**Lever clamp fixture for the bonding line**

**Who needs it and why**
- Operators bond leads to small flexures and tabs under a microscope. Held with tweezers, the parts slip or bend.
- They need a hand-worked bench fixture: a thumb lever clamps the root of the part, and a probe marks its free end.

**The work**
- Parts are 8 mm wide and 0.1 to 0.8 mm thick.
- The probe stands on the part's centre line, 20 ±0.5 mm from the root end.

**Clamping**
- Force on the part: 2.5 to 6 N. Pressing the lever harder must not raise it.
- Opening: at least 2.5 mm.
- Thumb: at most 2 N and 20 mm of travel.
- A gap 3 mm wide in the middle of the clamp stays open from above for the bond tool.

**Probe**
- It moves aside and back by one finger while the part stays clamped, and stays in either place by itself.
- It returns within 0.3 mm sideways.

**Must fit**
- Bonder stage: four M4 screws on 135 × 53 mm.
- Existing accessory: M3 thread, 7 mm deep, on the part's centre line, 38 mm from the middle of the screw pattern.
- Space: 175 × 75 × 80 mm, moving pieces included.
- Mass: at most 0.8 kg.
- Asset number: a sunk field of 40 × 9 mm.

**Duty and environment**
- 500 parts a shift.
- Room air at 15 to 40 °C, wiped with isopropyl alcohol.
- Must survive 100 N on the thumb end and 50 N where the finger moves the probe.

**Making and cost**
- 50 a year, at a works cost of at most €600 each.
- Maker: a precision machine shop. There is no budget for dies or moulds, and one fitter assembles.

The designer's answer:

**Keeping the thumb's force off the part**

The part is thin and the hand is strong. If the thumb closed the clamp, 100 N at 78 mm from the pivot against a toe at 14.5 mm would put about 540 N on a flexure. So a spring closes the clamp and the thumb only opens it. Pressing harder then ends on a stop and never reaches the part.

**Two movements on one shaft**

The probe must move while the part stays clamped. A single rocker carrying both clamp and probe would open the clamp whenever the probe lifts, so lever and probe arm are separate. Two shafts would need a second pair of bearings in line. One cross shaft serves both: the lever is locked to it between two walls, and the arm turns freely on its front end.

An arm turning about an upright post would be simpler, but its pin stands at the height of the part and would drag the free end sideways. On the cross shaft the pin lifts off.

**Twelve degrees of lever**

The toe sits 14.5 mm from the shaft and the lever's tip 78.5 mm on the other side. At 10° the toe would rise 2.4 mm, which is too little. At 15° the tip would fall 20.5 mm, which is too much. At 12° the toe rises 2.8 mm and the tip falls 16.4 mm.

The compression spring stands 22 mm from the shaft. It has 0.6 mm wire, nine working coils and a rate of about 0.61 N/mm. With 4 mm of preload it gives 2.44 N, so the toe gets 2.44 × 22 / 14.5 = 3.7 N, less about 0.4 N for the lever's own weight. A 0.8 mm part raises this to about 4.7 N.

The toe is a 1 mm radius, and the nose behind it is relieved by 20°. That is more than the stroke, so only the toe bears on a part of any thickness. A 3.4 mm slot forks the nose for the bond tool. At full stroke a flat heel lands on the channel's floor, while the spring is still about 17 mm long.

**A stainless channel in an aluminium base**

One stainless block would hold everything in line, but a 150 × 68 × 20 mm plate of it weighs about 1.6 kg. One aluminium block is light enough, but 500 parts a shift would slide over its anodised anvil. So the base is 6061-T6, and a separate 303 channel carries the anvil and the shaft.

The channel is 16 mm wide with 2.5 mm walls, which rise 2.5 mm above the bores for the shaft's bushes. The anvil, a side fence and an end wall are cut in the same piece as the shaft's bores. The fence face is 4.05 mm from the middle plane, which centres an 8 mm part. The probe stands 20.2 mm from the end wall.

The channel lies in a 16.2 mm pocket, 5 mm deep, held by two M3 screws from below. The base also has the stage holes, the accessory thread, a 0.8 mm deep number field and a spare anchor hole.

**A probe arm that stays put**

Friction alone would hold the arm less well as it wears. An extension spring does both jobs. It runs from a post on the arm to an anchor straight below the shaft.

- Shut, it pulls with about 3 N on a 2.8 mm lever, or 8 N mm.
- At 28° it crosses the pivot.
- At 80° it holds the arm open with about 12 N mm.

I put the friction at 2 to 3 N mm, to be tested. A rest screw on the channel's front wall sets the shut height. A 2 mm pin in a groove of the arm stops it open, about 3 mm clear of the shut lever.

The probe is a 1 mm dowel pin, locked by a nylon-tipped screw. The finger piece is a paddle 1.5 mm thick. A hand leaning flat on it with 50 N gives 50 × 18.8 / (6.5 × 1.5² / 6) = 386 MPa. That would bend 303, so it is aged 17-4PH.

**One setting for the end play**

Clip, two washers, arm bush, channel and rear bush all add their tolerances along the shaft. A fixed shoulder would need each of them held to hundredths. Instead, a split collar behind the channel is clamped against a 0.05 mm feeler. It draws the arm toward the channel's front face and sets the end play whatever the pieces measure.

The shaft runs in phosphor bronze, because stainless on stainless tends to gall. Its play is 0.015 mm, since twice that would let the probe stray too far sideways. Each shaft is ground to its own reamed bushes, so shafts don't interchange.

**Fifty a year from bar and plate**

No die pays at this volume. Base, channel, lever, arm and finger are milled. Shaft, bushes, post, anchor and collar blanks are turned, and each shaft's journals are ground to the finished bushes of its own channel and arm. Inside corners are round or drilled out to suit stock cutters.

The €600 aim decides the lever's form. It is a flat 7.5 mm piece with its whole outline cut from one side, where a sculpted thumb piece would need surface milling. It also makes the probe a standard dowel. Screws, pins, washers and clip are bought, and the springs are coiled from stainless 304 wire.

**Assembly from the base up**

1. The anchor goes into the base with thread locker.
2. The stop pin is driven into the channel. Its bushes slip in from inside and are bonded in line on a gauge pin.
3. The channel is screwed down. The compression spring and the lever with its guide screw follow.
4. The shaft ground for this channel and arm enters from the rear.
5. Washer, finished arm, washer and clip go on the front.
6. The collar is set on the feeler, and the lever is centred and locked by its set screw.
7. The extension spring is hooked on last.

**Check against the brief**

- Clamp force: met at nominal sizes, 3.3 N empty to 4.7 N on 0.8 mm, against 2.5 to 6 N. The lower 0.8 N to spare must also cover friction and the spring's load tolerance, which has yet to be set.
- Pressing harder: met. But pulling the lever up by hand multiplies that pull by about five at the toe. I accept this for a simple lever.
- Opening 2.8 mm, travel 16.4 mm, tool gap 3.4 mm: met, against 2.5, 20 and 3 mm.
- Thumb force: met, 5.35 × 23.4 / 81.3 = 1.5 N at the tip when fully pressed, against 2 N.
- Probe position: met, 20.2 mm against 20 ±0.5 mm.
- Independent probe that stays put: met at both ends. Like any toggle, the arm can balance near dead centre, within perhaps 10°.
- Return: met when new. The play in the arm's bush, the play in the shaft's bushes and half the end play let the probe stray 2 × (0.015 / 5.8 × 28.2 + 0.015 / 18.4 × 28.2 + 0.025) = 0.24 mm in all. With 0.03 mm of play it would be 0.43 mm, and the 0.3 mm would hold only if the spring tilted the arm the same way each time it is let go. Wear to 0.02 mm already gives 0.31 mm, so the bushes' life must be worked out before release.
- 100 N on the thumb end: met by estimate; the upward pull is still to be tested. Pressed, the shaft lifts with 382 N. The 2.5 mm of wall over each bush then sees about 73 MPa, taken as a fixed beam 8 mm long; 303 yields near 240 MPa. Pulled up with the lever shut, 100 N lifts the shaft with about 615 N. With 1.5 mm of wall the same estimate gives 328 MPa, which is past yield; 2.5 mm brings it to 328 × (1.5 / 2.5)² = 118 MPa. The weakest place is then the lever's nose, 4.3 mm thick where it leaves the hub, at 515 × 8.5 / (7.5 × 4.3² / 6) = 189 MPa against about 275 for 6061-T6.
- 50 N at the finger: met for the paddle, at 386 MPa against about 1,000, and for the shaft's front journal, at about 100 MPa. The arm's cheek is only 1.2 mm thick at the stop pin's groove and is to be tested. First its stress, and that of the M2 finger screw, must be calculated for this load.
- Stage screws, accessory thread and number field: met, with M4 holes on 135 × 53 mm, M3 7 mm deep at 38 mm, and a round-ended field of 49 × 10.5 mm that holds 40 × 9 mm.
- Space: met, 156 × 68 × 71 mm within 175 × 75 × 80 mm. The pressed lever reaches 6 mm past the base.
- Mass: met, about 0.66 kg against 0.8 kg; the base is 0.52 kg.
- Environment: met by choice of stainless, aluminium, bronze and a PFPE grease that alcohol does not dissolve. From 15 to 40 °C, steel and bronze differ by under 0.001 mm on the 6 mm shaft.
- Duty: to be tested, above all the hooks of the extension spring.
- Volume and tooling: met, with no dies or moulds.
- Cost: not costed; the shop must price it against the €600 before release. The flat lever, bought hardware and stock cutters serve it.

design.py (build123d, millimetres) builds the pieces and their assembly, and ends with product, the parts list, where each made piece names the folder of its shop programs. Its other words: bodies: what moves as one, the first standing still; joins: how the copies of a body hold; joints: a tree, each at 0 in the pose drawn; stops: copies that meet at the end of a range; springs: their two ends; order: each copy with the way it comes from, and how far; show: about six seconds of the product at work; yearly: how many are made in a year; spec: the ratings, loads, sizes and flows of such a product.

FILE: design.py
"""Bonder lever clamp fixture: a sprung thumb lever clamps the work on an anvil, and an over-centre arm sets a probe on its free end."""
from math import asin, atan2, cos, degrees, radians, sin, tan

from build123d import *


# Fits and threads
PLAY = 0.015  # running fits, off the shaft, which is ground to its own reamed bushes; they carry a film of PFPE grease, which alcohol does not dissolve
GRIP, BOND = 0.025, 0.03  # press fits and bonded seats, on the shaft
FLOAT, ARM_FLOAT = 0.03, 0.02  # at the collar and at the arm: one end play, which the collar sets on a 0.05 feeler
CLEARANCE = {2: 2.2, 2.5: 2.7, 3: 3.4, 4: 4.5}
PITCH = {2: 0.4, 2.5: 0.45, 3: 0.5, 4: 0.7}
RUN_OUT = 3  # pitches of core hole below a blind thread
EDGE, END_CHAMFER = 0.2, 0.4  # on turned pieces

# Base
BASE_L, BASE_W, BASE_H = 150, 68, 20
BASE_CORNER_R, BASE_EDGE_R, BASE_CHAMFER = 7, 3, 1
MOUNT_PITCH = (135, 53)
MOUNT_BORE, MOUNT_DEPTH = 8, 8  # for ISO 4762 M4
MID_Y = 3.5  # middle plane of pocket, channel, lever and probe
POCKET_X0, POCKET_X1, POCKET_W = -29.5, 42, 16.2
POCKET_DEPTH = 5
RELIEF_D = 4
RECESS_AT, RECESS_L, RECESS_W, RECESS_DEPTH = (32.5, 24.7), 49, 10.5, 0.8
ACCESSORY_X, ACCESSORY_DEPTH = -38, 7  # M3, in line with the probe
ANCHOR_Y, SPARE_ANCHOR_X = -14.5, -13
ANCHOR_BORE, ANCHOR_DEPTH, ANCHOR_THREAD = 8, 6, 8  # M4
FIXING_BORE, FIXING_DEPTH = 6.5, 9

# Channel: one piece with the anvil and the spring's seat
PIVOT_X, PIVOT_Z = -2.5, 29.5
CHANNEL_W, CHANNEL_H, WALL = 16, 21, 2.5  # the height leaves 2.5 over the bushes, against a hard pull up on the lever
CHANNEL_X0, CHANNEL_X1, SLOPE_X, END_R = -19.5, 40, 19.5, 7.5  # the round end falls at 45 degrees from SLOPE_X
CHANNEL_Z = BASE_H - POCKET_DEPTH
WALL_TOP = CHANNEL_Z + CHANNEL_H
INSIDE_W = CHANNEL_W - 2 * WALL
FRONT_Y, REAR_Y = MID_Y - CHANNEL_W / 2, MID_Y + CHANNEL_W / 2
FLOOR_H, SLOT_R = 7.5, 3  # the flat floor stops the lever's heel
NOOK_X, NOOK_Y = -6.9, 4  # drilled corner reliefs for the bushes' flanges
TROUGH_X, TROUGH_R = 17, 5  # from here on the floor is round
SEAT_BORE, SEAT_DEPTH = 7, 6  # under the flat floor
FIXING_XS, FIXING_THREAD = (-14, 11.5), 8  # M3

# Anvil: the work lies against the fence and the end wall
ANVIL_L, ANVIL_W, ANVIL_H = 10.5, 10.5, 22
ANVIL_X1 = CHANNEL_X0 + ANVIL_L
EAR_L, EAR_T, EAR_H, EAR_R = 3, 1.2, 3, 1
FENCE_H = 0.5  # runs on from the ear, height
END_WALL_T, END_WALL_H, END_WALL_GAP = 1.5, 1.2, 3.2  # under the lever's throat; the gap frees the work's corner

# Lever: about the pivot, level at half stroke
STROKE = 12
LEVER_T = 7.5
HUB_R, HEEL_X, HEEL_L = 6, 17.5, 7.5  # the heel lands flat on the channel's floor
HEEL_DROP = PIVOT_Z - CHANNEL_Z - FLOOR_H
BACK_Z, BACK_ANGLE = 16.5, 12  # the straight top edge, over the pivot
TIP_X, TIP_R = 78.5, 2
BELLY_X, BELLY_Z = 34, 6.2
TOE_REACH, TOE_R, NOSE_RISE = 14.5, 1, CHANNEL_Z + ANVIL_H - PIVOT_Z  # the round toe from the pivot, when shut
NOSE_RELIEF, INSIDE_R = 20, 1.6  # steeper than the stroke, so that only the toe bears on work of any thickness
FORK_X, FORK_SLOT = -9, 3.4
LOCK_L, LOCK_TOP = 8, 9  # M2.5 set screw on the shaft's flat, and the top of its thread
TILT = radians(STROKE / 2)
PERCH_X = 27  # from here to the heel the belly is square to the spring when shut
PERCH_RISE = PERCH_X * sin(TILT) + BELLY_Z * cos(TILT)
GUIDE_THREAD = 9  # the head of an M2.5 screw centres the spring

# Shaft, bushes and collar
SHAFT_D, JOURNAL_D, SHAFT_Y0, SHAFT_Y1 = 6, 5, -12.5, 23
SHOULDER_Y = FRONT_Y + 0.3  # inside the front bush
FLAT_L, FLAT_DEPTH = 5, 0.5
CLIP_GROOVE_D, CLIP_GROOVE_W, CLIP_D, CLIP_T = 3.2, 0.65, 7, 0.6  # DIN 6799
WASHER_D, WASHER_T = 10, 0.2  # DIN 988, one at each end of the arm's bush
BUSH_D, REAR_FLANGE_D = 8, 11
FRONT_FLANGE_D = 10  # clears the stop pin
FLANGE_T = (INSIDE_W - LEVER_T) / 2 - 0.1
FRONT_BUSH_L, REAR_BUSH_L = WALL - 0.1, WALL + 2.5  # the collar bears on the rear one
ARM_BUSH_D, ARM_FLANGE_D, ARM_FLANGE_T = 7, 10, 2  # the fitter runs the reamer through again after pressing
COLLAR_D, COLLAR_T, COLLAR_GAP, COLLAR_TURN = 17, 5, 0.5, 30
COLLAR_SCREW_X, COLLAR_SEAT_Y, NOTCH_X = 5.3, 4.5, 3.2  # M2; the lower screw is set beforehand, the upper one is tightened in place

# Swing arm: x and z from the pivot, y from its front face
ARM_Y, CHEEK_T = -8.5, 3.5
ARM_BUSH_L = FRONT_Y - WASHER_T - ARM_Y  # reaches to the washer on the channel's face, which locates the probe
ARM_X0, ARM_Z0, ARM_Z1 = -31, 11.5, 17.5
LOBE_X0, LOBE_X1, LOBE_Z0, LOBE_CHAMFER = -8, 8.5, -7.5, 4.5
SHOULDER_X, SHOULDER_Z = 1.5, 12
THROAT_W, THROAT_X = 3.6, 1.5
NOSE_W, WAIST_W = 14, 7.5
ARM_STEPS = ((-24.5, NOSE_W), (-21.5, WAIST_W), (-13, WAIST_W), (-6.5, CHEEK_T))
ARM_BLEND_R = 2.2  # round inside corner behind the nose
ARM_MID_Z = (ARM_Z0 + ARM_Z1) / 2
PROBE_X, PROBE_Y, PROBE_D, PROBE_L, PROBE_HOLE = -28.2, MID_Y - ARM_Y, 1, 10, 1.05
PROBE_BORE = 4
PROBE_BORE_DEPTH, PROBE_SCREW_L = 5, 6  # M3 set screw
NYLON_D, NYLON_L = 1.5, 0.75  # its nylon tip spreads at 160 N (0.1 N m), before the probe bends
REST_X, REST_Y, REST_L = -14, FRONT_Y + WALL / 2 - ARM_Y, 10  # self-locking M2 screw that stands on the front wall; it sets the probe level from above
DIMPLE_X, DIMPLE_D = -13, 1
FINGER_X, FINGER_W, FINGER_T = -19, 6, 3
FINGER_SLOT, FINGER_SINK_D = FINGER_W + 0.1, 4.5  # for ISO 10642 M2
PADDLE_L, PADDLE_H, PADDLE_T, PADDLE_R, PADDLE_ROOT_R = 20.5, 6.5, 1.5, 1.5, 1.7
KEEL_L = 1.2  # the paddle runs on under the block at full depth
POST_X, POST_D, POST_L = -7.8, 2.5, 8.5
POST_SHANK_D, POST_SHANK_L = 2, 3.5  # knurled
POST_GROOVE_AT, POST_GROOVE_D, POST_GROOVE_W = 7, 1.5, 1.2
SWING = 80  # the open arm rests on the stop pin, clear of the shut lever
STOP_D, STOP_L, STOP_R, STOP_ANGLE = 2, 5, 6.3, -20  # ISO 8752 pin in the front wall, about the pivot
STOP_WALL, STOP_TAPER, STOP_SLOT = 0.4, 0.45, 0.24  # the slot faces away from the blow
TRACK_W, TRACK_DEPTH, TRACK_SPARE = 2.5, 2.3, 4  # its groove in the cheek's rear face, with degrees to spare when shut
STOP_X, STOP_Z = STOP_R * cos(radians(STOP_ANGLE)), STOP_R * sin(radians(STOP_ANGLE))

# Anchor screw: M4, turned in by its eye until that faces along x, and thread-locked
ANCHOR_HEAD_D, ANCHOR_HEAD_H, ANCHOR_SHANK_L = 7, 5, 6
ANCHOR_NECK_D, ANCHOR_NECK_L = 3, 1.5
EYE_W, EYE_T, EYE_H, EYE_HOLE, EYE_Z = 4, 1, 2.8, 1.5, 1.1

# Springs
PUSH_X, PUSH_D, PUSH_WIRE, PUSH_COILS, PUSH_PRELOAD = 19.5, 6.5, 0.6, 9, 4  # about 3 N at the toe after the lever's weight
PUSH_Z = CHANNEL_Z + FLOOR_H - SEAT_DEPTH
PUSH_L = PIVOT_Z + PERCH_RISE - PUSH_Z
PULL_D, PULL_WIRE, PULL_COILS, PULL_FREE = 3.5, 0.4, 24, 16  # passes over the pivot, so it holds the arm either shut or open
PULL_TOP = Vector(PIVOT_X + POST_X, ARM_Y - POST_GROOVE_AT, PIVOT_Z + ARM_MID_Z)
PULL_FOOT = Vector(PIVOT_X, ANCHOR_Y, BASE_H - ANCHOR_DEPTH + ANCHOR_HEAD_H + EYE_Z + EYE_HOLE / 2 - PULL_WIRE / 2)
PULL_L = (PULL_TOP - PULL_FOOT).length + (POST_GROOVE_D + PULL_WIRE) / 2  # over the hooks

UP = (Align.CENTER, Align.CENTER, Align.MIN)
DOWN = (Align.CENTER, Align.CENTER, Align.MAX)
REARWARD, FORWARD, DOWNWARD = Rot(X=-90), Rot(X=90), Rot(X=180)  # where a piece's z points
RELIEFS = [(x, MID_Y + side * POCKET_W / 2) for x in (POCKET_X0, POCKET_X1) for side in (-1, 1)]
ANCHORS = [(SPARE_ANCHOR_X, ANCHOR_Y), (PIVOT_X, ANCHOR_Y)]
NOOKS = [(NOOK_X, side * NOOK_Y) for side in (-1, 1)]
PERCH = Rot(Y=STROKE / 2) * Pos(PUSH_X - PIVOT_X, 0, PERCH_RISE) * DOWNWARD  # on the lever, looking down the spring


def near(shapes, *points):
    return [shapes.sort_by_distance(point)[0] for point in points]


def tapped(d, depth):
    """A blind metric thread, at the locations in force."""
    CounterBoreHole((d - PITCH[d]) / 2, d / 2, depth, depth + RUN_OUT * PITCH[d])


def make_base():
    with BuildPart() as base:
        with BuildSketch():
            RectangleRounded(BASE_L, BASE_W, BASE_CORNER_R)
        extrude(amount=BASE_H)
        fillet(base.edges().group_by(Axis.Z)[-1], BASE_EDGE_R)
        chamfer(base.edges().group_by(Axis.Z)[0], BASE_CHAMFER)
        top = Plane.XY.offset(BASE_H)
        with BuildSketch(top):
            with Locations((POCKET_X0, MID_Y)):
                Rectangle(POCKET_X1 - POCKET_X0, POCKET_W, align=(Align.MIN, Align.CENTER))
            with Locations(RELIEFS):
                Circle(RELIEF_D / 2)
        extrude(amount=-POCKET_DEPTH, mode=Mode.SUBTRACT)
        with BuildSketch(top), Locations(RECESS_AT):
            SlotOverall(RECESS_L, RECESS_W)
        extrude(amount=-RECESS_DEPTH, mode=Mode.SUBTRACT)
        with Locations(top):
            with GridLocations(*MOUNT_PITCH, 2, 2):
                CounterBoreHole(CLEARANCE[4] / 2, MOUNT_BORE / 2, MOUNT_DEPTH)
            with Locations(ANCHORS):
                Hole(ANCHOR_BORE / 2, ANCHOR_DEPTH)
                tapped(4, ANCHOR_DEPTH + ANCHOR_THREAD)
            with Locations((ACCESSORY_X, MID_Y)):
                tapped(3, ACCESSORY_DEPTH)
        with Locations([Pos(x, MID_Y) * DOWNWARD for x in FIXING_XS]):
            CounterBoreHole(CLEARANCE[3] / 2, FIXING_BORE / 2, FIXING_DEPTH)
    return base.part


def channel_plan():
    with BuildSketch() as plan:
        with Locations((CHANNEL_X0, 0)):
            Rectangle(CHANNEL_X1 - CHANNEL_X0, CHANNEL_W, align=(Align.MIN, Align.CENTER))
        fillet(plan.vertices().group_by(Axis.X)[-1], END_R)
    return plan.sketch


def make_channel():
    """Origin on the underside, in the middle plane, over the base's centre."""
    length = CHANNEL_X1 - CHANNEL_X0
    with BuildPart() as trough:
        with Locations((TROUGH_X, 0, WALL)):
            Box(length, INSIDE_W, CHANNEL_H, align=(Align.MIN, Align.CENTER, Align.MIN))
        fillet(trough.edges(), TROUGH_R)
    with BuildPart() as channel:
        with BuildSketch():
            add(channel_plan())
        extrude(amount=CHANNEL_H)
        with BuildSketch(Plane.XY.offset(FLOOR_H)) as slot:
            with Locations((ANVIL_X1, 0)):
                Rectangle(length, INSIDE_W, align=(Align.MIN, Align.CENTER))
            fillet(slot.vertices(), SLOT_R)
            with Locations(NOOKS):
                Circle(RELIEF_D / 2)
        extrude(amount=CHANNEL_H, mode=Mode.SUBTRACT)
        add(trough.part, mode=Mode.SUBTRACT)
        split(bisect_by=Plane((SLOPE_X, 0, CHANNEL_H), z_dir=(1, 0, 1)), keep=Keep.BOTTOM)
        with Locations((ANVIL_X1, ANVIL_W / 2, ANVIL_H)):
            Box(ANVIL_L, ANVIL_W, ANVIL_H - CHANNEL_H, align=Align.MAX)
            Box(ANVIL_L, EAR_T, FENCE_H, align=(Align.MAX, Align.MAX, Align.MIN))
            Box(EAR_L, EAR_T, EAR_H, align=(Align.MAX, Align.MAX, Align.MIN))
        fillet(channel.edges().filter_by(Axis.Y).group_by(Axis.Z)[-1], EAR_R)
        with Locations((ANVIL_X1, -ANVIL_W / 2, ANVIL_H)):
            Box(END_WALL_T, ANVIL_W - EAR_T - END_WALL_GAP, END_WALL_H, align=(Align.MAX, Align.MIN, Align.MIN))
        with Locations((PUSH_X, 0, FLOOR_H)):
            Hole(SEAT_BORE / 2, SEAT_DEPTH)
        with Locations(Plane.XZ.offset(CHANNEL_W / 2)), Locations((PIVOT_X, PIVOT_Z - CHANNEL_Z)):
            Hole(BUSH_D / 2)
            with Locations((STOP_X, STOP_Z)):
                Hole(STOP_D / 2, CHANNEL_W / 2)
        with Locations([Pos(x, 0) * DOWNWARD for x in FIXING_XS]):
            tapped(3, FIXING_THREAD)
    return channel.part


def lever_outline():
    def shut(x, z):
        return Vector(x, z).rotate(Axis.Z, -STROKE / 2)

    def pressed(x, z):
        return Vector(x, z).rotate(Axis.Z, STROKE / 2)

    slope, relief = radians(BACK_ANGLE), radians(NOSE_RELIEF)
    toe = shut(-TOE_REACH, NOSE_RISE + TOE_R)
    throat = shut(-HUB_R, NOSE_RISE + TOE_R - TOE_R / cos(relief) + (TOE_REACH - HUB_R) * tan(relief))
    perch = (HEEL_X, BELLY_Z + (PERCH_X - HEEL_X) * tan(TILT))
    heel = (HEEL_X, HEEL_X * tan(TILT) - HEEL_DROP / cos(TILT))
    tip = Vector(TIP_X, BACK_Z + TIP_X * tan(slope) - TIP_R / cos(slope))
    with BuildSketch() as outline:
        with BuildLine():
            back = Line((toe.X - TOE_R, BACK_Z + (toe.X - TOE_R) * tan(slope)), tip + Vector(-sin(slope), cos(slope)) * TIP_R)
            belly = tip - (BELLY_X, BELLY_Z)
            under = atan2(belly.Y, belly.X) - asin(TIP_R / belly.length)
            end = TangentArc(back @ 1, tip + Vector(sin(under), -cos(under)) * TIP_R, tangent=back % 1)
            Polyline(end @ 1, (BELLY_X, BELLY_Z), (PERCH_X, BELLY_Z), perch, heel, pressed(HEEL_X - HEEL_L, -HEEL_DROP), pressed(0, -HUB_R))
            RadiusArc(pressed(0, -HUB_R), shut(-HUB_R, 0), HUB_R)
            nose = CenterArc(toe, TOE_R, 180, 90 + NOSE_RELIEF - STROKE / 2)
            Polyline(shut(-HUB_R, 0), throat, nose @ 1)
            Line(nose @ 0, back @ 0)
        make_face()
        fillet(near(outline.vertices(), perch, throat), INSIDE_R)
    return outline.sketch


def make_lever():
    """Origin on the pivot, in the middle plane."""
    with BuildPart() as lever:
        with BuildSketch(Plane.XZ):
            add(lever_outline())
            Circle(SHAFT_D / 2, mode=Mode.SUBTRACT)
        extrude(amount=LEVER_T / 2, both=True)
        with BuildSketch(Plane.XY.offset(NOSE_RISE)):
            with Locations((FORK_X - TOE_REACH, 0)):
                SlotOverall(2 * TOE_REACH, FORK_SLOT)
        extrude(amount=BACK_Z, mode=Mode.SUBTRACT)
        with Locations((0, 0, BACK_Z)):
            CounterBoreHole(2.5 / 2, CLEARANCE[2.5] / 2, BACK_Z - LOCK_TOP, BACK_Z)
        with Locations(PERCH):
            tapped(2.5, GUIDE_THREAD)
    return lever.part


def arm_outline():
    throat_z = ARM_Z0 - THROAT_W
    with BuildSketch() as outline:
        with BuildLine():
            Polyline((THROAT_X - THROAT_W / 2, ARM_Z0), (ARM_X0, ARM_Z0), (ARM_X0, ARM_Z1), (SHOULDER_X, ARM_Z1), (LOBE_X1, SHOULDER_Z),
                     (LOBE_X1, LOBE_Z0), (LOBE_X0, LOBE_Z0), (LOBE_X0, throat_z), (THROAT_X - THROAT_W / 2, throat_z))
            ThreePointArc((THROAT_X - THROAT_W / 2, throat_z), (THROAT_X, ARM_Z0 - THROAT_W / 2), (THROAT_X - THROAT_W / 2, ARM_Z0))
        make_face()
        chamfer(near(outline.vertices(), (LOBE_X1, LOBE_Z0), (LOBE_X0, LOBE_Z0), (LOBE_X0, throat_z)), LOBE_CHAMFER)
    return outline.sketch


def arm_plan():
    with BuildSketch() as plan:
        Polygon((ARM_X0, 0), (LOBE_X1, 0), (LOBE_X1, CHEEK_T), *ARM_STEPS[::-1], (ARM_X0, NOSE_W), align=None)
        fillet(near(plan.vertices(), ARM_STEPS[1]), ARM_BLEND_R)
    return plan.sketch


def track_line():
    """The middle of the stop pin's groove, whose round end meets the pin at full swing."""
    play = degrees((TRACK_W - STOP_D) / 2 / STOP_R)
    with BuildLine() as track:
        CenterArc((0, 0), STOP_R, STOP_ANGLE - TRACK_SPARE, TRACK_SPARE + SWING - play)
    return track.edge()


def make_swing_arm():
    """Origin on the pivot, in the front face."""
    with BuildPart() as arm:
        with BuildSketch(Plane.XZ):
            add(arm_outline())
        extrude(amount=-NOSE_W)
        with BuildSketch():
            add(arm_plan())
        extrude(amount=ARM_Z1, both=True, mode=Mode.INTERSECT)
        with Locations((LOBE_X0, CHEEK_T, ARM_Z0)):
            Box(LOBE_X1 - LOBE_X0, NOSE_W, ARM_Z0 - LOBE_Z0, align=(Align.MIN, Align.MIN, Align.MAX), mode=Mode.SUBTRACT)
        with Locations((FINGER_X, 0, ARM_Z0)):
            Box(FINGER_SLOT, NOSE_W, FINGER_T, align=(Align.CENTER, Align.MIN, Align.MIN), mode=Mode.SUBTRACT)
        with BuildSketch(Plane.XZ.offset(-CHEEK_T)):
            SlotArc(track_line(), TRACK_W)
        extrude(amount=TRACK_DEPTH, mode=Mode.SUBTRACT)
        with Locations(Plane.XZ):
            Hole(ARM_BUSH_D / 2)
            with Locations((POST_X, ARM_MID_Z)):
                Hole(POST_SHANK_D / 2)
            with Locations((PROBE_X, ARM_MID_Z)):
                CounterBoreHole(3 / 2, PROBE_BORE / 2, PROBE_BORE_DEPTH)
            with Locations((DIMPLE_X, ARM_MID_Z)):
                Cone(0, DIMPLE_D / 2, DIMPLE_D / 2, align=DOWN, mode=Mode.SUBTRACT)
        for x, y, d in ((PROBE_X, PROBE_Y, PROBE_HOLE), (FINGER_X, WAIST_W / 2, 2), (REST_X, REST_Y, 2)):
            with Locations((x, y, ARM_Z1)):
                Hole(d / 2)
    return arm.part


def finger_plan():
    side = FINGER_W / 2
    with BuildSketch() as plan:
        Polygon((side, -PADDLE_L), (side, WAIST_W), (-side, WAIST_W), (-side, 0), (side - PADDLE_T, 0), (side - PADDLE_T, -PADDLE_L), align=None)
        fillet(near(plan.vertices(), (side - PADDLE_T, 0)), PADDLE_ROOT_R)
    return plan.sketch


def make_finger():
    """Origin on the top face, in the arm's front plane."""
    with BuildPart() as finger:
        with BuildSketch():
            add(finger_plan())
        extrude(amount=-FINGER_T)
        with Locations((FINGER_W / 2, KEEL_L, 0)):
            Box(PADDLE_T, PADDLE_L + KEEL_L, PADDLE_H, align=Align.MAX)
        fillet(finger.edges().filter_by(Axis.X).group_by(Axis.Y)[0].sort_by(Axis.Z)[-1], PADDLE_R)
        with Locations(Pos(0, WAIST_W / 2, -FINGER_T) * DOWNWARD):
            CounterSinkHole(CLEARANCE[2] / 2, FINGER_SINK_D / 2, counter_sink_angle=90)
    return finger.part


def turned(*steps, bore=0, edge=EDGE):
    """A round piece along z from 0, out of (diameter, length) steps, with the edges of both ends broken."""
    with BuildPart() as piece:
        z = 0
        for d, length in steps:
            with Locations((0, 0, z)):
                Cylinder(d / 2, length, align=UP)
            z += length
        rims = piece.edges().filter_by(GeomType.CIRCLE).group_by(Axis.Z)
        chamfer(rims[0] + rims[-1], edge)
        if bore:
            Hole(bore / 2)
    return piece.part


WASHER_Y = ARM_Y - ARM_FLANGE_T - ARM_FLOAT
CLIP_Y = WASHER_Y - WASHER_T
GROOVE_Y = CLIP_Y - CLIP_T  # the collar draws the groove's front flank against the clip


def make_shaft():
    """Along z from its front end."""
    journal, shoulder = JOURNAL_D - PLAY, SHOULDER_Y - SHAFT_Y0
    with BuildPart() as shaft:
        add(turned((journal, GROOVE_Y - SHAFT_Y0), (CLIP_GROOVE_D, CLIP_GROOVE_W), (journal, SHOULDER_Y - GROOVE_Y - CLIP_GROOVE_W), (SHAFT_D - PLAY, SHAFT_Y1 - SHOULDER_Y), edge=END_CHAMFER))
        chamfer(near(shaft.edges().filter_by(GeomType.CIRCLE), (SHAFT_D, 0, shoulder)), END_CHAMFER)
        with Locations((0, FLAT_DEPTH - SHAFT_D / 2, MID_Y - SHAFT_Y0)):
            Box(SHAFT_D, SHAFT_D, FLAT_L, align=(Align.CENTER, Align.MAX, Align.CENTER), mode=Mode.SUBTRACT)
    return shaft.part


def make_front_bush():
    return turned((FRONT_FLANGE_D, FLANGE_T), (BUSH_D - BOND, FRONT_BUSH_L), bore=SHAFT_D)


def make_rear_bush():
    return turned((REAR_FLANGE_D, FLANGE_T), (BUSH_D - BOND, REAR_BUSH_L), bore=SHAFT_D)


def make_arm_bush():
    return turned((ARM_FLANGE_D, ARM_FLANGE_T), (ARM_BUSH_D + GRIP, ARM_BUSH_L), bore=JOURNAL_D)


def make_collar_half():
    """Along z, crown toward +y."""
    with BuildPart() as half:
        add(turned((COLLAR_D, COLLAR_T), bore=SHAFT_D))
        split(bisect_by=Plane.ZX.offset(COLLAR_GAP / 2))
        with Locations((NOTCH_X, COLLAR_SEAT_Y)):
            Box(COLLAR_D, COLLAR_D, COLLAR_T, align=Align.MIN, mode=Mode.SUBTRACT)
        for x, d in ((COLLAR_SCREW_X, CLEARANCE[2]), (-COLLAR_SCREW_X, 2)):
            with Locations(Pos(x, 0, COLLAR_T / 2) * REARWARD):
                Hole(d / 2)
    return half.part


def make_spring_post():
    neck = POST_GROOVE_AT - POST_GROOVE_W / 2
    return turned((POST_D, POST_L - neck - POST_GROOVE_W), (POST_GROOVE_D, POST_GROOVE_W), (POST_D, neck), (POST_SHANK_D + GRIP, POST_SHANK_L))


def make_anchor_screw():
    """Origin under the head."""
    with BuildPart() as anchor:
        with Locations((0, 0, -ANCHOR_SHANK_L)):
            add(turned((4, ANCHOR_SHANK_L - ANCHOR_NECK_L), (ANCHOR_NECK_D, ANCHOR_NECK_L), (ANCHOR_HEAD_D, ANCHOR_HEAD_H), edge=END_CHAMFER))
        with BuildSketch(Plane.XY.offset(ANCHOR_HEAD_H)):
            Circle(EYE_W / 2)
            Rectangle(EYE_T, EYE_W, mode=Mode.INTERSECT)
        extrude(amount=EYE_H)
        with Locations(Plane.YZ), Locations((0, ANCHOR_HEAD_H + EYE_Z)):
            Hole(EYE_HOLE / 2)
    return anchor.part


def coil(d, wire, length):
    with BuildPart() as spring:
        Cylinder(d / 2, length, align=UP)
        Hole(d / 2 - wire)
    return spring.part


def make_lever_spring():
    return coil(PUSH_D, PUSH_WIRE, PUSH_L)


def make_arm_spring():
    return coil(PULL_D, PULL_WIRE, PULL_L)


def screw(d, length, key, head_d=0, head_h=0, sunk=False):
    """ISO 4762 cap screw; ISO 10642 if sunk; ISO 4026 set screw without a head."""
    top = 0 if sunk else head_h
    with BuildPart() as piece:
        Cylinder(d / 2, length, align=DOWN)
        chamfer(piece.edges().sort_by(Axis.Z)[0], 0.12 * d)
        if sunk:
            Cone(d / 2, head_d / 2, (head_d - d) / 2, align=DOWN)
        elif head_d:
            Cylinder(head_d / 2, head_h, align=UP)
            chamfer(piece.edges().sort_by(Axis.Z)[-1], 0.08 * d)
        with BuildSketch(Plane.XY.offset(top)):
            RegularPolygon(key / 2, 6, major_radius=False)
        extrude(amount=-d / 2, mode=Mode.SUBTRACT)
    return piece.part


def make_probe_screw():
    """Origin on its top face; the nylon tip makes up its length."""
    with BuildPart() as piece:
        add(screw(3, PROBE_SCREW_L - NYLON_L, 1.5))
        with Locations((0, 0, -PROBE_SCREW_L)):
            Cylinder(NYLON_D / 2, NYLON_L, align=UP)
    return piece.part


def make_stop_pin():
    with BuildPart() as pin:
        Cylinder(STOP_D / 2, STOP_L, align=UP)
        chamfer(pin.edges().filter_by(GeomType.CIRCLE), STOP_TAPER, STOP_WALL / 2)
        Hole(STOP_D / 2 - STOP_WALL)
        Box(STOP_SLOT, STOP_D, STOP_L, align=(Align.CENTER, Align.MAX, Align.MIN), mode=Mode.SUBTRACT)
    return pin.part


def make_washer():
    with BuildPart() as washer:
        Cylinder(WASHER_D / 2, WASHER_T, align=UP)
        Hole((JOURNAL_D + 2 * PLAY) / 2)
    return washer.part


def make_clip():
    with BuildPart() as clip:
        with BuildSketch():
            Circle(CLIP_D / 2)
            Circle(CLIP_GROOVE_D / 2, mode=Mode.SUBTRACT)
            Rectangle(CLIP_D, 0.84 * CLIP_GROOVE_D, align=(Align.MIN, Align.CENTER), mode=Mode.SUBTRACT)
        extrude(amount=CLIP_T)
    return clip.part


def on_pivot(y, turn=0):
    return Pos(PIVOT_X, y, PIVOT_Z) * Rot(Y=turn)


LEVER_AT, ARM_AT = on_pivot(MID_Y, -STROKE / 2), on_pivot(ARM_Y)
COLLARS_AT = [on_pivot(REAR_Y - WALL + REAR_BUSH_L + FLOAT + COLLAR_T, COLLAR_TURN + turn) * FORWARD * Pos(Y=-PLAY / 2) for turn in (0, 180)]

if __name__ == "__main__":
    collar_half, washer = make_collar_half(), make_washer()
    collar_screw, fixing_screw = screw(2, 8, 1.5, 3.8, 2), screw(3, 12, 2.5, 5.5, 3)
    assembly = Compound(children=[
        Location() * make_base(),  # Base-1
        Pos(0, MID_Y, CHANNEL_Z) * make_channel(),  # Channel-1
        on_pivot(FRONT_Y + WALL) * Pos(STOP_X, 0, STOP_Z) * FORWARD * make_stop_pin(),  # Stop pin-1
        *[Pos(x, MID_Y, FIXING_DEPTH) * DOWNWARD * fixing_screw for x in FIXING_XS],  # Fixing screw
        on_pivot(FRONT_Y + WALL + FLANGE_T) * FORWARD * make_front_bush(),  # Front bush-1
        on_pivot(REAR_Y - WALL - FLANGE_T) * REARWARD * make_rear_bush(),  # Rear bush-1
        Pos(PUSH_X, MID_Y, PUSH_Z) * make_lever_spring(),  # Lever spring-1
        LEVER_AT * make_lever(),  # Lever-1
        LEVER_AT * PERCH * screw(2.5, 8, 2, 4.5, 2.5),  # Guide screw-1
        LEVER_AT * Pos(Z=SHAFT_D / 2 - FLAT_DEPTH + LOCK_L) * screw(2.5, LOCK_L, 1.3),  # Lever set screw-1
        on_pivot(SHAFT_Y0, -STROKE / 2) * REARWARD * make_shaft(),  # Shaft-1
        *[at * collar_half for at in COLLARS_AT],  # Collar half
        *[at * Pos(COLLAR_SCREW_X, COLLAR_SEAT_Y, COLLAR_T / 2) * REARWARD * collar_screw for at in COLLARS_AT],  # Collar screw
        ARM_AT * make_swing_arm(),  # Swing arm-1
        ARM_AT * Pos(Y=-ARM_FLANGE_T) * REARWARD * make_arm_bush(),  # Arm bush-1
        ARM_AT * Pos(POST_X, -POST_L, ARM_MID_Z) * REARWARD * make_spring_post(),  # Spring post-1
        ARM_AT * Pos(FINGER_X, 0, ARM_Z0 + FINGER_T) * make_finger(),  # Finger-1
        ARM_AT * Pos(FINGER_X, WAIST_W / 2, ARM_Z0) * DOWNWARD * screw(2, 6, 1.3, FINGER_SINK_D, sunk=True),  # Finger screw-1
        ARM_AT * Pos(PROBE_X, PROBE_Y, NOSE_RISE) * turned((PROBE_D, PROBE_L), edge=0.1),  # Probe-1
        ARM_AT * Pos(PROBE_X, PROBE_Y - PROBE_D / 2 - PROBE_SCREW_L, ARM_MID_Z) * FORWARD * make_probe_screw(),  # Probe screw-1
        ARM_AT * Pos(REST_X, REST_Y, WALL_TOP - PIVOT_Z + REST_L) * screw(2, REST_L, 0.9),  # Rest screw-1
        *[on_pivot(y) * FORWARD * washer for y in (WASHER_Y, FRONT_Y)],  # Washer
        on_pivot(CLIP_Y, 90) * FORWARD * make_clip(),  # Clip-1
        Pos(*ANCHORS[1], BASE_H - ANCHOR_DEPTH) * make_anchor_screw(),  # Anchor screw-1
        Plane(PULL_FOOT, x_dir=Vector(0, 1, 0).cross(PULL_TOP - PULL_FOOT), z_dir=PULL_TOP - PULL_FOOT).location * make_arm_spring(),  # Arm spring-1
    ])

ALUMINIUM, STAINLESS, AGED, BRONZE = "aluminium 6061-T6", "stainless steel 303", "stainless steel 17-4PH", "phosphor bronze"
SPRING_WIRE = "stainless steel 304"
product = {
    "name": "Bonder lever clamp fixture",
    "yearly": 50,
    "pieces": {
        "Base": {"folder": "base", "material": ALUMINIUM, "finish": "dark grey anodised",
                 "threads": [{"male": False, "d": 4, "pitch": PITCH[4], "from": [*at, BASE_H - ANCHOR_DEPTH], "to": [*at, BASE_H - ANCHOR_DEPTH - ANCHOR_THREAD]} for at in ANCHORS]},
        "Channel": {"folder": "channel", "material": STAINLESS, "finish": "stainless steel"},
        "Lever": {"folder": "lever", "material": ALUMINIUM, "finish": "black anodised"},
        "Swing arm": {"folder": "swing_arm", "material": ALUMINIUM, "finish": "aluminium"},
        "Finger": {"folder": "finger", "material": AGED, "finish": "stainless steel"},
        "Collar half": {"folder": "collar_half", "material": STAINLESS, "finish": "stainless steel"},
        "Shaft": {"folder": "shaft", "material": STAINLESS, "finish": "stainless steel"},
        "Spring post": {"folder": "spring_post", "material": STAINLESS, "finish": "stainless steel"},
        "Anchor screw": {"folder": "anchor_screw", "material": STAINLESS, "finish": "blackened steel",
                         "threads": [{"male": True, "d": 4, "pitch": PITCH[4], "from": [0, 0, -ANCHOR_SHANK_L], "to": [0, 0, -ANCHOR_NECK_L]}]},
        "Front bush": {"folder": "front_bush", "material": BRONZE, "finish": "bronze"},
        "Arm bush": {"folder": "arm_bush", "material": BRONZE, "finish": "bronze"},
        "Rear bush": {"folder": "rear_bush", "material": BRONZE, "finish": "bronze"},
        "Lever spring": {"folder": "lever_spring", "material": SPRING_WIRE, "finish": "stainless steel"},
        "Arm spring": {"folder": "arm_spring", "material": SPRING_WIRE, "finish": "stainless steel"},
        "Fixing screw": {"bought": "ISO4762 M3x12", "finish": "stainless steel"},
        "Collar screw": {"bought": "ISO4762 M2x8", "finish": "stainless steel"},
        "Finger screw": {"bought": "ISO10642 M2x6", "finish": "stainless steel"},
        "Guide screw": {"bought": "ISO4762 M2.5x8", "finish": "stainless steel"},
        "Lever set screw": {"bought": "ISO4026 M2.5x8", "finish": "stainless steel"},
        "Probe screw": {"bought": "set screw with nylon tip M3 x 6, socket 1.5, stainless", "material": "stainless steel 304", "finish": "stainless steel", "grams": 0.19,
                        "threads": [{"male": True, "d": 3, "pitch": PITCH[3], "from": [0, 0, 0], "to": [0, 0, NYLON_L - PROBE_SCREW_L]}]},
        "Rest screw": {"bought": "set screw ISO 4026 M2 x 10 with nylon locking patch, stainless", "material": "stainless steel 304", "finish": "stainless steel", "grams": 0.2,
                       "threads": [{"male": True, "d": 2, "pitch": PITCH[2], "from": [0, 0, 0], "to": [0, 0, -REST_L]}]},
        "Stop pin": {"bought": "slotted spring pin ISO 8752 2 x 5, heavy duty, stainless, 2.82 kN", "material": "stainless steel 420", "finish": "stainless steel", "grams": 0.07},
        "Probe": {"bought": "hardened dowel pin ISO 8734 1 m6 x 10, stainless", "material": "stainless steel 420", "finish": "stainless steel", "grams": 0.06},
        "Washer": {"bought": "shim ring 5 x 10 x 0.2, stainless, DIN 988", "material": "stainless steel 304", "finish": "stainless steel", "grams": 0.09},
        "Clip": {"bought": "DIN6799 3.2", "finish": "stainless steel"},
    },
    "bodies": {
        "frame": ["Base-1"],
        "lever": ["Lever-1", "Guide screw-1", "Lever set screw-1", "Shaft-1", "Collar half-1", "Collar half-2", "Collar screw-1", "Collar screw-2", "Washer-1", "Washer-2", "Clip-1"],
        "arm": ["Swing arm-1", "Arm bush-1", "Spring post-1", "Finger-1", "Finger screw-1", "Probe-1", "Probe screw-1", "Rest screw-1"],
    },
    "joins": [
        ["Front bush-1", "Channel-1", "glue"], ["Rear bush-1", "Channel-1", "glue"],  # retaining compound, cured in line on a gauge pin
        ["Stop pin-1", "Channel-1", "press"], ["Arm bush-1", "Swing arm-1", "press"], ["Spring post-1", "Swing arm-1", "press"],
        ["Collar half-1", "Shaft-1", "clamp"], ["Collar half-2", "Shaft-1", "clamp"],
        ["Anchor screw-1", "Base-1", "glue"], ["Lever set screw-1", "Lever-1", "glue"],  # removable thread locker
    ],
    "joints": [
        {"name": "press", "type": "hinge", "on": "frame", "moves": "lever", "at": [PIVOT_X, MID_Y, PIVOT_Z], "axis": [0, 1, 0], "range": [0, STROKE]},
        {"name": "swing", "type": "hinge", "on": "frame", "moves": "arm", "at": [PIVOT_X, ARM_Y, PIVOT_Z], "axis": [0, 1, 0], "range": [0, SWING]},
    ],
    "stops": [
        {"joint": "press", "at": 0, "between": ["Lever-1", "Channel-1"]},
        {"joint": "press", "at": STROKE, "between": ["Lever-1", "Channel-1"]},
        {"joint": "swing", "at": 0, "between": ["Rest screw-1", "Channel-1"]},
        {"joint": "swing", "at": SWING, "between": ["Swing arm-1", "Stop pin-1"]},
    ],
    "springs": [
        {"copy": "Lever spring-1", "from": ["frame", [PUSH_X, MID_Y, PUSH_Z]], "to": ["lever", [PUSH_X, MID_Y, PUSH_Z + PUSH_L]]},
        {"copy": "Arm spring-1", "from": ["frame", list(PULL_FOOT)], "to": ["arm", list(PULL_TOP)]},
    ],
    "order": [
        {"put": ["Base-1"]},
        {"put": ["Anchor screw-1"], "from": [0, 0, 1], "travel": 15},
        {"group": "channel", "steps": [
            {"put": ["Channel-1"]},
            {"put": ["Stop pin-1"], "from": [0, -1, 0], "travel": 10},
            {"put": ["Rear bush-1"], "path": [[0, -6, 0], [0, 0, 20]]},
            {"put": ["Front bush-1"], "path": [[0, 4, 0], [0, 0, 20]]}]},
        {"put": ["@channel"], "from": [0, 0, 1], "travel": 20},
        {"put": ["Fixing screw-1", "Fixing screw-2"], "from": [0, 0, -1], "travel": 30},
        {"put": ["Lever spring-1"], "from": [0, 0, 1], "travel": 25},
        {"group": "lever", "steps": [
            {"put": ["Lever-1"]},
            {"put": ["Guide screw-1"], "from": [0, 0, -1], "travel": 25}]},
        {"put": ["@lever"], "from": [0, 0, 1], "travel": 25},
        {"put": ["Shaft-1"], "from": [0, 1, 0], "travel": 50},
        {"put": ["Washer-2"], "from": [0, -1, 0], "travel": 25},
        {"group": "arm", "steps": [
            {"put": ["Swing arm-1"]},
            {"put": ["Arm bush-1", "Spring post-1"], "from": [0, -1, 0], "travel": 10},
            {"put": ["Finger-1"], "from": [0, 0, -1], "travel": 25},
            {"put": ["Finger screw-1"], "from": [0, 0, -1], "travel": 25},
            {"put": ["Probe-1", "Rest screw-1"], "from": [0, 0, 1], "travel": 15},
            {"put": ["Probe screw-1"], "from": [0, -1, 0], "travel": 15}]},
        {"put": ["@arm"], "from": [0, -1, 0], "travel": 45},
        {"put": ["Washer-1"], "from": [0, -1, 0], "travel": 25},
        {"put": ["Clip-1"], "from": [0, 0, 1], "travel": 25},
        {"group": "collar", "steps": [
            {"put": ["Collar half-1"]},
            {"put": ["Collar half-2"], "from": [-sin(radians(COLLAR_TURN)), 0, -cos(radians(COLLAR_TURN))], "travel": 10},
            {"put": ["Collar screw-1"], "from": [sin(radians(COLLAR_TURN)), 0, cos(radians(COLLAR_TURN))], "travel": 15},
            {"put": ["Collar screw-2"], "from": [-sin(radians(COLLAR_TURN)), 0, -cos(radians(COLLAR_TURN))], "travel": 15}]},
        {"put": ["@collar"], "from": [0, 1, 0], "travel": 25},
        {"put": ["Lever set screw-1"], "from": [-sin(TILT), 0, cos(TILT)], "travel": 20},
        {"put": ["Arm spring-1"], "from": [0, -1, 0], "travel": 25},
    ],
    "spec": {
        "size": [BASE_L, BASE_W, 71],
        "grams": 660,
        "range_c": [15, 40],
        "meets": ["isopropyl alcohol"],
        "mates": [["Base-1", f"holes {MOUNT_PITCH[0]}x{MOUNT_PITCH[1]}"], ["Base-1", "M3"]],
        "loads": [{"joint": "press", "newtons": 100}, {"joint": "swing", "newtons": 50}],
    },
    "show": [
        {"move": {"swing": SWING}, "seconds": 1.4},
        {"move": {"press": STROKE}, "seconds": 1.2},
        {"move": {"press": 0}, "seconds": 1.4},
        {"move": {"swing": 0}, "seconds": 2},
    ],
}
